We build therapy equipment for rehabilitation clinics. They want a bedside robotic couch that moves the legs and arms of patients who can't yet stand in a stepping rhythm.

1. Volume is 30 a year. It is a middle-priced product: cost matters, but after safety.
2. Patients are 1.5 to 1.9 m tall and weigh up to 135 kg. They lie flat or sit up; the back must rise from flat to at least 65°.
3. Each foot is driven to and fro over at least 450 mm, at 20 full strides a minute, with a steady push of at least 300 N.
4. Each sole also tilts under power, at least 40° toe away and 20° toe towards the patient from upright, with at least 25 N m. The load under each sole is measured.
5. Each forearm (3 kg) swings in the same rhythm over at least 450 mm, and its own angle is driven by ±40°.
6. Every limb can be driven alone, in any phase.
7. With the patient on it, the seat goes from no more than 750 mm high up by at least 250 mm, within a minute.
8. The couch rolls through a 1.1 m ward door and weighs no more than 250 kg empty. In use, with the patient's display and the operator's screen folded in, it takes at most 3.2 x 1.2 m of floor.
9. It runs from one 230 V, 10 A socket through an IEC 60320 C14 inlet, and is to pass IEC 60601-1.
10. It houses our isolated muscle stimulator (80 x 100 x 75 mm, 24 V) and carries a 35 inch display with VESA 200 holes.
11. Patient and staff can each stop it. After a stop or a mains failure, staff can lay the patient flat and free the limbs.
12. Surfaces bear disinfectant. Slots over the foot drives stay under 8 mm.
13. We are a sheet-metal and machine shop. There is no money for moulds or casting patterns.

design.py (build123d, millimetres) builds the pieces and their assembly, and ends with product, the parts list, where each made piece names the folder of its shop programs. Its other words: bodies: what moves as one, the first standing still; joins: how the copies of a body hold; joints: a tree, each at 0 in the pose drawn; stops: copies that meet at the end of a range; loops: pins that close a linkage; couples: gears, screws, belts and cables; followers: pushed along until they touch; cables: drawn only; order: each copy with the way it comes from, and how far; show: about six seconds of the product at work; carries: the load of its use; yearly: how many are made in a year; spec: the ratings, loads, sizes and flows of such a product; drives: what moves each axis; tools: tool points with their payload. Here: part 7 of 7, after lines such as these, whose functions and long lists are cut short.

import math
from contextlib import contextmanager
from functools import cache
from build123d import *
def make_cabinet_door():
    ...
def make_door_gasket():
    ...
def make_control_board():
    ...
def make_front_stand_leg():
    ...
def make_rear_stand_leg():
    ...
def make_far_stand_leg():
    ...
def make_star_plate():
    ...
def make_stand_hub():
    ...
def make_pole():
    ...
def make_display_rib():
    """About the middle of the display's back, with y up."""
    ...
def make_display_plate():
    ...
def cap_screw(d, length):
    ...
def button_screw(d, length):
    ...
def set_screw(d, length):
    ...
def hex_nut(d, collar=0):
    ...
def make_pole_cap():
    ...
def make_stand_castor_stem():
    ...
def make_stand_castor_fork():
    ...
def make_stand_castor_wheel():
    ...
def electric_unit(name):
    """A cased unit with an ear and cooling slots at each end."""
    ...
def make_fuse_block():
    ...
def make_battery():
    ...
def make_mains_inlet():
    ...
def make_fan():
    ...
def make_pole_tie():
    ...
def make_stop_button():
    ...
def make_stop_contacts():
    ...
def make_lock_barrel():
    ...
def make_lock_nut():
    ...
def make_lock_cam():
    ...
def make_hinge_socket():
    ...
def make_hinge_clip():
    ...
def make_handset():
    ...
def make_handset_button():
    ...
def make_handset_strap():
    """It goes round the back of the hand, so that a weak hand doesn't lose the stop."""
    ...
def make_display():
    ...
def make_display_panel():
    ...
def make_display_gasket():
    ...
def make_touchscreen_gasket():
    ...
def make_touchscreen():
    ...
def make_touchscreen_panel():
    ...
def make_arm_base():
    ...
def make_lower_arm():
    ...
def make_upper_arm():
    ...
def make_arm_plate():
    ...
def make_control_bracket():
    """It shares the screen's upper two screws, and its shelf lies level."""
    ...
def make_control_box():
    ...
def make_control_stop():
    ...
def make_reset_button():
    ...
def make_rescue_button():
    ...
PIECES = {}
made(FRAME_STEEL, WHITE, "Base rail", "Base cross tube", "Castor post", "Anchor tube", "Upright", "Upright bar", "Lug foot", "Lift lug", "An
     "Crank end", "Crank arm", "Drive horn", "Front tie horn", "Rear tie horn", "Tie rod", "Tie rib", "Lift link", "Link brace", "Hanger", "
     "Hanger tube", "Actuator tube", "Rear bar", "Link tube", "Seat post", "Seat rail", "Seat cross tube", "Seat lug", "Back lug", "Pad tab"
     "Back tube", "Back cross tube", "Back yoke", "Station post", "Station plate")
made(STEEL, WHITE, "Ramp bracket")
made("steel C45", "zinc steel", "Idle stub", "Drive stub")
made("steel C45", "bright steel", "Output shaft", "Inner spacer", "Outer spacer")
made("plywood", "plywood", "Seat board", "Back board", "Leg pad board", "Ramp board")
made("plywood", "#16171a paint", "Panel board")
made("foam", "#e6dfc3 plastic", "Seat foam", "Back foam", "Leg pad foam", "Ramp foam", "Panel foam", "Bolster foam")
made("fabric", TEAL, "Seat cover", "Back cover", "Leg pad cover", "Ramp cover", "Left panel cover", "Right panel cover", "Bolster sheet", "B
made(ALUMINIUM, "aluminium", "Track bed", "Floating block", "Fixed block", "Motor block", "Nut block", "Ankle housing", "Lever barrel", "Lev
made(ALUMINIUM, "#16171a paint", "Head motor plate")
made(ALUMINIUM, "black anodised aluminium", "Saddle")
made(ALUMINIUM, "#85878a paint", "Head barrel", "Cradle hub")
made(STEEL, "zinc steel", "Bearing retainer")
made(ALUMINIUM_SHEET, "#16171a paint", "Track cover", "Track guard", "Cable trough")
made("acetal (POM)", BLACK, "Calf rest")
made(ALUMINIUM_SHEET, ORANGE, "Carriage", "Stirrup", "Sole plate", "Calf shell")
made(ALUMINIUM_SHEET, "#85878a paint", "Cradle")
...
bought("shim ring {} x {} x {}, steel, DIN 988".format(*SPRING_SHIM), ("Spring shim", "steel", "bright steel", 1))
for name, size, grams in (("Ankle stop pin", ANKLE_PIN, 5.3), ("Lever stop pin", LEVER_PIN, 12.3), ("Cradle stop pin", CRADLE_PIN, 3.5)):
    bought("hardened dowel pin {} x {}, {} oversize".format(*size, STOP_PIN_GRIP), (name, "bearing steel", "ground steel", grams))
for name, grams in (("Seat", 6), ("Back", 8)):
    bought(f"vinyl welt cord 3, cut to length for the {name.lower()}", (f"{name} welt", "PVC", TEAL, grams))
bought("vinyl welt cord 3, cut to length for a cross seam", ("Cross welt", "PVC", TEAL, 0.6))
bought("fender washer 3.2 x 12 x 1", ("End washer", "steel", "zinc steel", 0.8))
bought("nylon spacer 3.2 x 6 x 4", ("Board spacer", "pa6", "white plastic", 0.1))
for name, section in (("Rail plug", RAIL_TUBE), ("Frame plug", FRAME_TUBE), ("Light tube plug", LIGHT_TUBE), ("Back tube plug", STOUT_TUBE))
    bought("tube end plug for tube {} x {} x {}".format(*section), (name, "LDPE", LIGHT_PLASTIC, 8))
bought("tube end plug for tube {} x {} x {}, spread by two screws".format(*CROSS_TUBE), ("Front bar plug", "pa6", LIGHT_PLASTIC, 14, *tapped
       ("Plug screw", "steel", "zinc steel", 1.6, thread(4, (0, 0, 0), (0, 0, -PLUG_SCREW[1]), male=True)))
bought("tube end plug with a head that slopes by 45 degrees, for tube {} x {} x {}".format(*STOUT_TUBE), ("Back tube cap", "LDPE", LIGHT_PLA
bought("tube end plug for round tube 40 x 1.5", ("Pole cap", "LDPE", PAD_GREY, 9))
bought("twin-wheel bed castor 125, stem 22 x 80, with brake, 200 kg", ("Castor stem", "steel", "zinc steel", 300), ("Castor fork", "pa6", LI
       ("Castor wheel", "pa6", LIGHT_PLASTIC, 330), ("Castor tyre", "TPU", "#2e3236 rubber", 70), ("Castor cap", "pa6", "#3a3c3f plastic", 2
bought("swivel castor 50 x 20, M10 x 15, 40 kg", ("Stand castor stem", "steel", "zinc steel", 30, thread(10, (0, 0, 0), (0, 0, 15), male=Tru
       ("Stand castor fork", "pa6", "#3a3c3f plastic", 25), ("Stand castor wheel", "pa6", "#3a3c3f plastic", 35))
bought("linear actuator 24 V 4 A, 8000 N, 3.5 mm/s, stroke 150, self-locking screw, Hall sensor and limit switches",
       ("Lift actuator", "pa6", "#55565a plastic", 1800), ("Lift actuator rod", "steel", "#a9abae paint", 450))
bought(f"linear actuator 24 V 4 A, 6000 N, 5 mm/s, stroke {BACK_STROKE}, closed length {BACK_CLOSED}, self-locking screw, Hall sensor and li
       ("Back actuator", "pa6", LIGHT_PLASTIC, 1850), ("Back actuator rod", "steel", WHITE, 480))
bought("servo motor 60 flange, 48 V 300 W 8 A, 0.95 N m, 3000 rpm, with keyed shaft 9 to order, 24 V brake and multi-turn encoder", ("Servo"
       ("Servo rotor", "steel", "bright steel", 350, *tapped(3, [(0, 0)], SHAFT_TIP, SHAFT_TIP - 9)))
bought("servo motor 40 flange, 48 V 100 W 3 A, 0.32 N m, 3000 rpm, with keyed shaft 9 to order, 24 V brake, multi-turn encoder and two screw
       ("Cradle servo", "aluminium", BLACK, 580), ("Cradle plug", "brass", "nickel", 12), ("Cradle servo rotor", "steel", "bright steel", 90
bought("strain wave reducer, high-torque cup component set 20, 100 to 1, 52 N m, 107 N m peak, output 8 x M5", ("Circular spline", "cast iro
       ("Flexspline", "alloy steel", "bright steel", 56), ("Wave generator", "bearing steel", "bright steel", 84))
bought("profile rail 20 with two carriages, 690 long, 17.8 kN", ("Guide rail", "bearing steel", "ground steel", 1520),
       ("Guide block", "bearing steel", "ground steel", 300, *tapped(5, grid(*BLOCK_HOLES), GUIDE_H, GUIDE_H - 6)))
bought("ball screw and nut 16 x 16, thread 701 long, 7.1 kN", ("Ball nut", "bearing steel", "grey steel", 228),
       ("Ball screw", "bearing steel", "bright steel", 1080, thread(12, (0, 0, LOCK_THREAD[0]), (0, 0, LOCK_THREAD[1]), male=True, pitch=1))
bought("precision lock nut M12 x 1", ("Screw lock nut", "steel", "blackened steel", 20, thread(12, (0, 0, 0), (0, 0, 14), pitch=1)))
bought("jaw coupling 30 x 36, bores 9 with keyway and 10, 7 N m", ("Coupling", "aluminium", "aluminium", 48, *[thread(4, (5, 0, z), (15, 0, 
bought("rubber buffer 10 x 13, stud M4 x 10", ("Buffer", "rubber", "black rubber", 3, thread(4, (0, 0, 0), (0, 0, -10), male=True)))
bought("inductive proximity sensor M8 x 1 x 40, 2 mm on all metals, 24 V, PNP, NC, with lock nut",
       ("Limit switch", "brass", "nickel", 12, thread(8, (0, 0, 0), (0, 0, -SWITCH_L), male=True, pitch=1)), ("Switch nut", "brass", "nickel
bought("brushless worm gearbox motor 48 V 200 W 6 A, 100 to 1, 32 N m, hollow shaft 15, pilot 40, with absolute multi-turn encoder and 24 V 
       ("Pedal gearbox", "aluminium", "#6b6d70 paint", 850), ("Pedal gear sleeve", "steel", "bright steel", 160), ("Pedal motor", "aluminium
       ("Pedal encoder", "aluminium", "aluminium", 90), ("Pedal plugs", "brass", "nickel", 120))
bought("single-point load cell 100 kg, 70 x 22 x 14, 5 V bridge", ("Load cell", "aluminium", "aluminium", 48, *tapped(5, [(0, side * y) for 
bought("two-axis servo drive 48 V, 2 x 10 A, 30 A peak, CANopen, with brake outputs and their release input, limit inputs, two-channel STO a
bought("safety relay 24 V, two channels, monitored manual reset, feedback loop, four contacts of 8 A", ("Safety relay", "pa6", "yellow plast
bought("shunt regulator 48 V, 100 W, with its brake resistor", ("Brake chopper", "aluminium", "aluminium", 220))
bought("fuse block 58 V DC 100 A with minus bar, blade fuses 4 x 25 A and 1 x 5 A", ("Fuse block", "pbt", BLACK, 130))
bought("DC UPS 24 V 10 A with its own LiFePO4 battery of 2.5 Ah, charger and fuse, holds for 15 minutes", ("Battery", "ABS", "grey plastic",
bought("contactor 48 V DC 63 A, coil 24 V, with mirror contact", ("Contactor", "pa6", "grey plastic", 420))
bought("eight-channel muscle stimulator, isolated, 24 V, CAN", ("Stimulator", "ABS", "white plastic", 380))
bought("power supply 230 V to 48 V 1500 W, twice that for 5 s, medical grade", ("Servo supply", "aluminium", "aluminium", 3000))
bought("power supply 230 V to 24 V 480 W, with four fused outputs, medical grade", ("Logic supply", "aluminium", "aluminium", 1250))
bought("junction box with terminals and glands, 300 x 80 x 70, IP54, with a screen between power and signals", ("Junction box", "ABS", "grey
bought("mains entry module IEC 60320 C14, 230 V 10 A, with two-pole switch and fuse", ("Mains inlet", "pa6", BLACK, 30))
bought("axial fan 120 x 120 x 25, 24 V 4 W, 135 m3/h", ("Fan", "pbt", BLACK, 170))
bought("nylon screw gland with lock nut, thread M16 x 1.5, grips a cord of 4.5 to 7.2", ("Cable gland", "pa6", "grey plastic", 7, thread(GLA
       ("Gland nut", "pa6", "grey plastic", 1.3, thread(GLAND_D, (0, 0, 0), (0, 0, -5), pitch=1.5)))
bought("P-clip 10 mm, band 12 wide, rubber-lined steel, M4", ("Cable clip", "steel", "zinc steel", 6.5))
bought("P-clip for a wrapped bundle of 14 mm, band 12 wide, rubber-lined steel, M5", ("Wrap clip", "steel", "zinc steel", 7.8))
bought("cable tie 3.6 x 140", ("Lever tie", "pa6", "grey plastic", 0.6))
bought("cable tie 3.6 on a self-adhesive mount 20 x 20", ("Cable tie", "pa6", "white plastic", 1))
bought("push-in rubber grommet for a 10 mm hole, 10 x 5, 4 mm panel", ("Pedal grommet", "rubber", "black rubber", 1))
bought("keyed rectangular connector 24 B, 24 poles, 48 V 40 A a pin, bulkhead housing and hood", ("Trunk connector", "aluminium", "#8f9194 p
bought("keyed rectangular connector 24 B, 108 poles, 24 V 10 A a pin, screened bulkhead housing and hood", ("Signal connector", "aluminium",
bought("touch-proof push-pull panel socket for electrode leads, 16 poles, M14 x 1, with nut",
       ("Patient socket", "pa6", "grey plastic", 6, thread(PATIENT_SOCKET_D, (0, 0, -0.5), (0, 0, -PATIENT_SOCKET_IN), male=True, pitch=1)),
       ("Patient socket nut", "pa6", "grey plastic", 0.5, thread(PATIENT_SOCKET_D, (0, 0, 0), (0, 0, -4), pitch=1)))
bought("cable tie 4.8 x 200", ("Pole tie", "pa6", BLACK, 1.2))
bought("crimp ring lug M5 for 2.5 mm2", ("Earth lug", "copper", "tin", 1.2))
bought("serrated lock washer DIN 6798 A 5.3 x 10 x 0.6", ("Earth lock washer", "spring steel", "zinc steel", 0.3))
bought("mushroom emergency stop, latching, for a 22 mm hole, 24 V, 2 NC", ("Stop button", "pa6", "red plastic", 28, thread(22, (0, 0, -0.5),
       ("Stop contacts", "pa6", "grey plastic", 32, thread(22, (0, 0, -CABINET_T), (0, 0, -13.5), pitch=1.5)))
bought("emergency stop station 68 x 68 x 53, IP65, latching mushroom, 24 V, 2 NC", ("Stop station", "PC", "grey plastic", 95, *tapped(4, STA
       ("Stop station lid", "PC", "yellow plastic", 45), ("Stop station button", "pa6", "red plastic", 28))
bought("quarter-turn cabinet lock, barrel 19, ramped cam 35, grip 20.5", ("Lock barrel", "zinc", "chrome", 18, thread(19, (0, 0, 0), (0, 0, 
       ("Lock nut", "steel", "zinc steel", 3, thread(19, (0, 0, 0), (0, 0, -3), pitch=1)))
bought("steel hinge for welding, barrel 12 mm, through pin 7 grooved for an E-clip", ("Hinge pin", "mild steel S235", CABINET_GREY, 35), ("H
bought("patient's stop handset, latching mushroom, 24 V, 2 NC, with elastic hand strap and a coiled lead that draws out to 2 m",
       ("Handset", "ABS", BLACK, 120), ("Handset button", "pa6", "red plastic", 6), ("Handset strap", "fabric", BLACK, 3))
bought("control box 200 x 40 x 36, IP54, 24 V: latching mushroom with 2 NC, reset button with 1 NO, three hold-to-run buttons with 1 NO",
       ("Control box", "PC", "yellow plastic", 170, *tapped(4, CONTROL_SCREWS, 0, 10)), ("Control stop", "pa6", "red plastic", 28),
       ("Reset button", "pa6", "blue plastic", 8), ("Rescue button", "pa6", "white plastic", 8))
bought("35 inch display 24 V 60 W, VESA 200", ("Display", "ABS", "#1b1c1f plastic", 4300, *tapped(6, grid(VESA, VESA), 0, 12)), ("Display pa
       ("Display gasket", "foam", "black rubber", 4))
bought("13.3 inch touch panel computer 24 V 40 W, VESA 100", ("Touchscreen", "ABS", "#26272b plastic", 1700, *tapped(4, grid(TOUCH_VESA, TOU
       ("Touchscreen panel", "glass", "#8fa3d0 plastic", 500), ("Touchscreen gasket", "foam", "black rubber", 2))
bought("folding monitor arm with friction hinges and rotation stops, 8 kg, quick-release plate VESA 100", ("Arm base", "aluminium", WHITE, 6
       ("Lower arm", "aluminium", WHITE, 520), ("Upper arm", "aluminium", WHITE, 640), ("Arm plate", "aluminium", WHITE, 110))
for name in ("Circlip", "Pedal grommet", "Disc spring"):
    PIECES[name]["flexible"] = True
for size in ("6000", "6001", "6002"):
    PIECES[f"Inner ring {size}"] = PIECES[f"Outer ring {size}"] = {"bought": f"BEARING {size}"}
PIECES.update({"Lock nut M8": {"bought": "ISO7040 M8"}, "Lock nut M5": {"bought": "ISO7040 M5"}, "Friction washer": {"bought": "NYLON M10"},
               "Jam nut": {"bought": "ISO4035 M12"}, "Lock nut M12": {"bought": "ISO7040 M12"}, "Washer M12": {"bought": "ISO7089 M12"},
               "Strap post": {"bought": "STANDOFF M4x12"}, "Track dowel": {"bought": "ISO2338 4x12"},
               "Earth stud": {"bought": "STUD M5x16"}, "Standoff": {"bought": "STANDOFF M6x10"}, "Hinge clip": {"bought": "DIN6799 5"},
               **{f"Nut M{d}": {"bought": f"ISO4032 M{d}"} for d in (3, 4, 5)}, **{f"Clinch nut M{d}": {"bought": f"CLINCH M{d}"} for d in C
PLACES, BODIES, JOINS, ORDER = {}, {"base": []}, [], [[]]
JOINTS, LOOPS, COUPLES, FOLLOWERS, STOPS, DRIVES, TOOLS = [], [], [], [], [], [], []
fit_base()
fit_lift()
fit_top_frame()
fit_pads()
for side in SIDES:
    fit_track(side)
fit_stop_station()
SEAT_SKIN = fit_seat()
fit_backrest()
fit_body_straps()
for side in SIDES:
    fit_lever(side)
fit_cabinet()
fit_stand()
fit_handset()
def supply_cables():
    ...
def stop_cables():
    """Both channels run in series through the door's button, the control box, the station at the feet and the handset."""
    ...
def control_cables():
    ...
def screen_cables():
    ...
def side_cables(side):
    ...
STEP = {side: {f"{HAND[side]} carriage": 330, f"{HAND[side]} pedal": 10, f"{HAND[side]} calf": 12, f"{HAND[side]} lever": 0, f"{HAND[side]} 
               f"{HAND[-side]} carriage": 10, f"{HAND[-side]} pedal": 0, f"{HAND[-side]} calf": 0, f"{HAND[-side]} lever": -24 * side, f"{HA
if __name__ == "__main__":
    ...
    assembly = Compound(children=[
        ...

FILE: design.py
        *[place * piece for piece in [electric_unit("Servo drive")] for place in PLACES["Servo drive"]],  # Servo drive
        *[place * piece for piece in [cap_screw(4, 6)] for place in PLACES["Cap screw M4x6"]],  # Cap screw M4x6
        *[place * piece for piece in [electric_unit("Safety relay")] for place in PLACES["Safety relay"]],  # Safety relay
        *[place * piece for piece in [electric_unit("Contactor")] for place in PLACES["Contactor"]],  # Contactor
        *[place * piece for piece in [electric_unit("Brake chopper")] for place in PLACES["Brake chopper"]],  # Brake chopper
        *[place * piece for piece in [electric_unit("Stimulator")] for place in PLACES["Stimulator"]],  # Stimulator
        *[place * piece for piece in [electric_unit("Servo supply")] for place in PLACES["Servo supply"]],  # Servo supply
        *[place * piece for piece in [electric_unit("Logic supply")] for place in PLACES["Logic supply"]],  # Logic supply
        *[place * piece for piece in [make_fuse_block()] for place in PLACES["Fuse block"]],  # Fuse block
        *[place * piece for piece in [make_control_board()] for place in PLACES["Control board"]],  # Control board
        *[place * piece for piece in [cap_screw(6, 10)] for place in PLACES["Cap screw M6x10"]],  # Cap screw M6x10
        *[place * piece for piece in [make_battery()] for place in PLACES["Battery"]],  # Battery
        *[place * piece for piece in [make_mains_inlet()] for place in PLACES["Mains inlet"]],  # Mains inlet
        *[place * piece for piece in [hex_nut(3)] for place in PLACES["Nut M3"]],  # Nut M3
        *[place * piece for piece in [make_fan()] for place in PLACES["Fan"]],  # Fan
        *[place * piece for piece in [button_screw(4, 35)] for place in PLACES["Button screw M4x35"]],  # Button screw M4x35
        *[place * piece for piece in [hex_nut(4)] for place in PLACES["Nut M4"]],  # Nut M4
        *[place * piece for piece in [make_arm_base()] for place in PLACES["Arm base"]],  # Arm base
        *[place * piece for piece in [make_lower_arm()] for place in PLACES["Lower arm"]],  # Lower arm
        *[place * piece for piece in [make_upper_arm()] for place in PLACES["Upper arm"]],  # Upper arm
        *[place * piece for piece in [make_arm_plate()] for place in PLACES["Arm plate"]],  # Arm plate
        *[place * piece for piece in [make_touchscreen()] for place in PLACES["Touchscreen"]],  # Touchscreen
        *[place * piece for piece in [make_touchscreen_gasket()] for place in PLACES["Touchscreen gasket"]],  # Touchscreen gasket
        *[place * piece for piece in [make_touchscreen_panel()] for place in PLACES["Touchscreen panel"]],  # Touchscreen panel
        *[place * piece for piece in [make_control_bracket()] for place in PLACES["Control bracket"]],  # Control bracket
        *[place * piece for piece in [button_screw(4, 12)] for place in PLACES["Button screw M4x12"]],  # Button screw M4x12
        *[place * piece for piece in [make_control_box()] for place in PLACES["Control box"]],  # Control box
        *[place * piece for piece in [make_control_stop()] for place in PLACES["Control stop"]],  # Control stop
        *[place * piece for piece in [make_rescue_button()] for place in PLACES["Rescue button"]],  # Rescue button
        *[place * piece for piece in [make_reset_button()] for place in PLACES["Reset button"]],  # Reset button
        *[place * piece for piece in [make_cabinet_door()] for place in PLACES["Cabinet door"]],  # Cabinet door
        *[place * piece for piece in [make_hinge_socket()] for place in PLACES["Hinge socket"]],  # Hinge socket
        *[place * piece for piece in [make_door_gasket()] for place in PLACES["Door gasket"]],  # Door gasket
        *[place * piece for piece in [make_stop_button()] for place in PLACES["Stop button"]],  # Stop button
        *[place * piece for piece in [make_stop_contacts()] for place in PLACES["Stop contacts"]],  # Stop contacts
        *[place * piece for piece in [make_lock_barrel()] for place in PLACES["Lock barrel"]],  # Lock barrel
        *[place * piece for piece in [make_lock_nut()] for place in PLACES["Lock nut"]],  # Lock nut
        *[place * piece for piece in [make_lock_cam()] for place in PLACES["Lock cam"]],  # Lock cam
        *[place * piece for piece in [make_hinge_clip()] for place in PLACES["Hinge clip"]],  # Hinge clip
        *[place * piece for piece in [make_star_plate()] for place in PLACES["Star plate"]],  # Star plate
        *[place * piece for piece in [make_stand_hub()] for place in PLACES["Stand hub"]],  # Stand hub
        *[place * piece for piece in [make_front_stand_leg()] for place in PLACES["Front stand leg"]],  # Front stand leg
        *[place * piece for piece in [make_rear_stand_leg()] for place in PLACES["Rear stand leg"]],  # Rear stand leg
        *[place * piece for piece in [make_far_stand_leg()] for place in PLACES["Far stand leg"]],  # Far stand leg
        *[place * piece for piece in [make_stand_castor_stem()] for place in PLACES["Stand castor stem"]],  # Stand castor stem
        *[place * piece for piece in [make_stand_castor_fork()] for place in PLACES["Stand castor fork"]],  # Stand castor fork
        *[place * piece for piece in [make_stand_castor_wheel()] for place in PLACES["Stand castor wheel"]],  # Stand castor wheel
        *[place * piece for piece in [make_pole()] for place in PLACES["Pole"]],  # Pole
        *[place * piece for piece in [make_display_rib()] for place in PLACES["Display rib"]],  # Display rib
        *[place * piece for piece in [make_display_plate()] for place in PLACES["Display plate"]],  # Display plate
        *[place * piece for piece in [make_pole_cap()] for place in PLACES["Pole cap"]],  # Pole cap
        *[place * piece for piece in [make_pole_tie()] for place in PLACES["Pole tie"]],  # Pole tie
        *[place * piece for piece in [set_screw(8, 10)] for place in PLACES["Set screw M8x10"]],  # Set screw M8x10
        *[place * piece for piece in [make_display()] for place in PLACES["Display"]],  # Display
        *[place * piece for piece in [make_display_gasket()] for place in PLACES["Display gasket"]],  # Display gasket
        *[place * piece for piece in [make_display_panel()] for place in PLACES["Display panel"]],  # Display panel
        *[place * piece for piece in [make_handset()] for place in PLACES["Handset"]],  # Handset
        *[place * piece for piece in [make_handset_button()] for place in PLACES["Handset button"]],  # Handset button

        *[place * piece for piece in [make_handset_strap()] for place in PLACES["Handset strap"]],  # Handset strap
    ])

product = {
    "name": "Robotic couch for stepping therapy",
    "yearly": 30,
    "pieces": PIECES,
    "bodies": BODIES,
    "joins": JOINS,
    "joints": JOINTS,
    "loops": LOOPS,
    "couples": COUPLES,
    "followers": FOLLOWERS,
    "stops": STOPS,
    "drives": DRIVES,
    "tools": TOOLS,
    # 230 V 9.4 A: mains inlet with switch and fuse -> servo supply and logic supply. Earth -> its stud in the cabinet's back; a second stud bonds chassis and
    #   door. No mains leaves the cabinet.
    # 48 V 31 A, 62 A for 5 s: servo supply -> two contactors in series -> fuse block, in 10 mm2. From there a 25 A fuse and 4 mm2 lead to each of four two-axis
    #   drives (10 A an axis, 30 A peak), and a 5 A fuse and 1.5 mm2 to the brake chopper, which takes what a patient pushes back.
    #   The drives share out the supply's 3000 W peak; both carriages at full force and speed take 1800 W of it, for under a second.
    #   Through the trunk connector (40 A a pin), the near trunk and the junction box, drive 1 feeds both track servos (8 A, 24 A peak), drive 2 both lever servos
    #   (8 A, 16 A peak), drive 3 both pedal motors (6 A, 11 A peak), drive 4 both cradle servos (3 A, 8 A peak).
    # Signal connector and far trunk, 95 of 108 poles: 8 encoders (48) and 8 brakes (16) -> their drives; 4 limit switches (6) -> the limit inputs of drive 1
    #   and the control board; backrest's actuator with its Hall sensor (5) and both sole boards (10) -> control board; station and handset (8) -> safety relay; screens (2).
    # 24 V 20 A: logic supply, a fuse each -> safety relay, touchscreen, display, and through the battery (10 A) the control board. Through a 5 A fuse and an 8 A
    #   contact of the safety relay the board feeds the stimulator (0.5 A fuse), and reverses the lift or the backrest actuator (4 A, one at a time) by relays, while
    #   a key on the touchscreen is held. Through a 4 A fuse it feeds the fan and the drives' logic and brakes, and through a 0.2 A one the limit switches and the
    #   rescue buttons. The lift's Hall sensor has a lead of its own.
    # 5 V 0.15 A and RS-422 both ways: control board -> junction box -> a screened lead of its own to each sole board -> two load cells each, read 500 times a
    #   second. A pull on the leg is read from the servo's current.
    # Stop circuit: door button, control box at the touchscreen, station at the feet and patient's handset, all latching with 2 NC, in series -> safety relay. Its
    #   contacts open both contactors, whose mirror contacts it watches, the STO inputs of all four drives, and the supply of actuators and stimulator on the
    #   control board. After a stop or a mains failure it closes only when the blue reset button on the control box is pressed and let go.
    # Rescue, with the stop open or on the battery: while one of the control box's three white buttons is held, the backrest goes down, or the couch goes down
    #   (both past the controller, by a relay that feeds only the actuators), or the drives lift the eight brakes with the motors shorted, so that staff can push
    #   carriages and levers back.
    "cables": supply_cables() + stop_cables() + control_cables() + screen_cables() + side_cables(-1) + side_cables(1),
    "order": ORDER[0],
    "show": [{"move": {"lift": 80, "back": -25}, "seconds": 1.5},
             *[{"move": STEP[side], "seconds": 1.2} for side in (-1, 1, -1)],
             {"move": {name: 0 for name in (*STEP[1], "lift", "back")}, "seconds": 1.4}],
    "carries": [{"on": [SEAT_SKIN], "newtons": 1350}],
    "spec": {"grams": 188000,
             "volts": 230, "watts": 2150,
             "mates": [["Display plate-1", "VESA 200"]]},
}
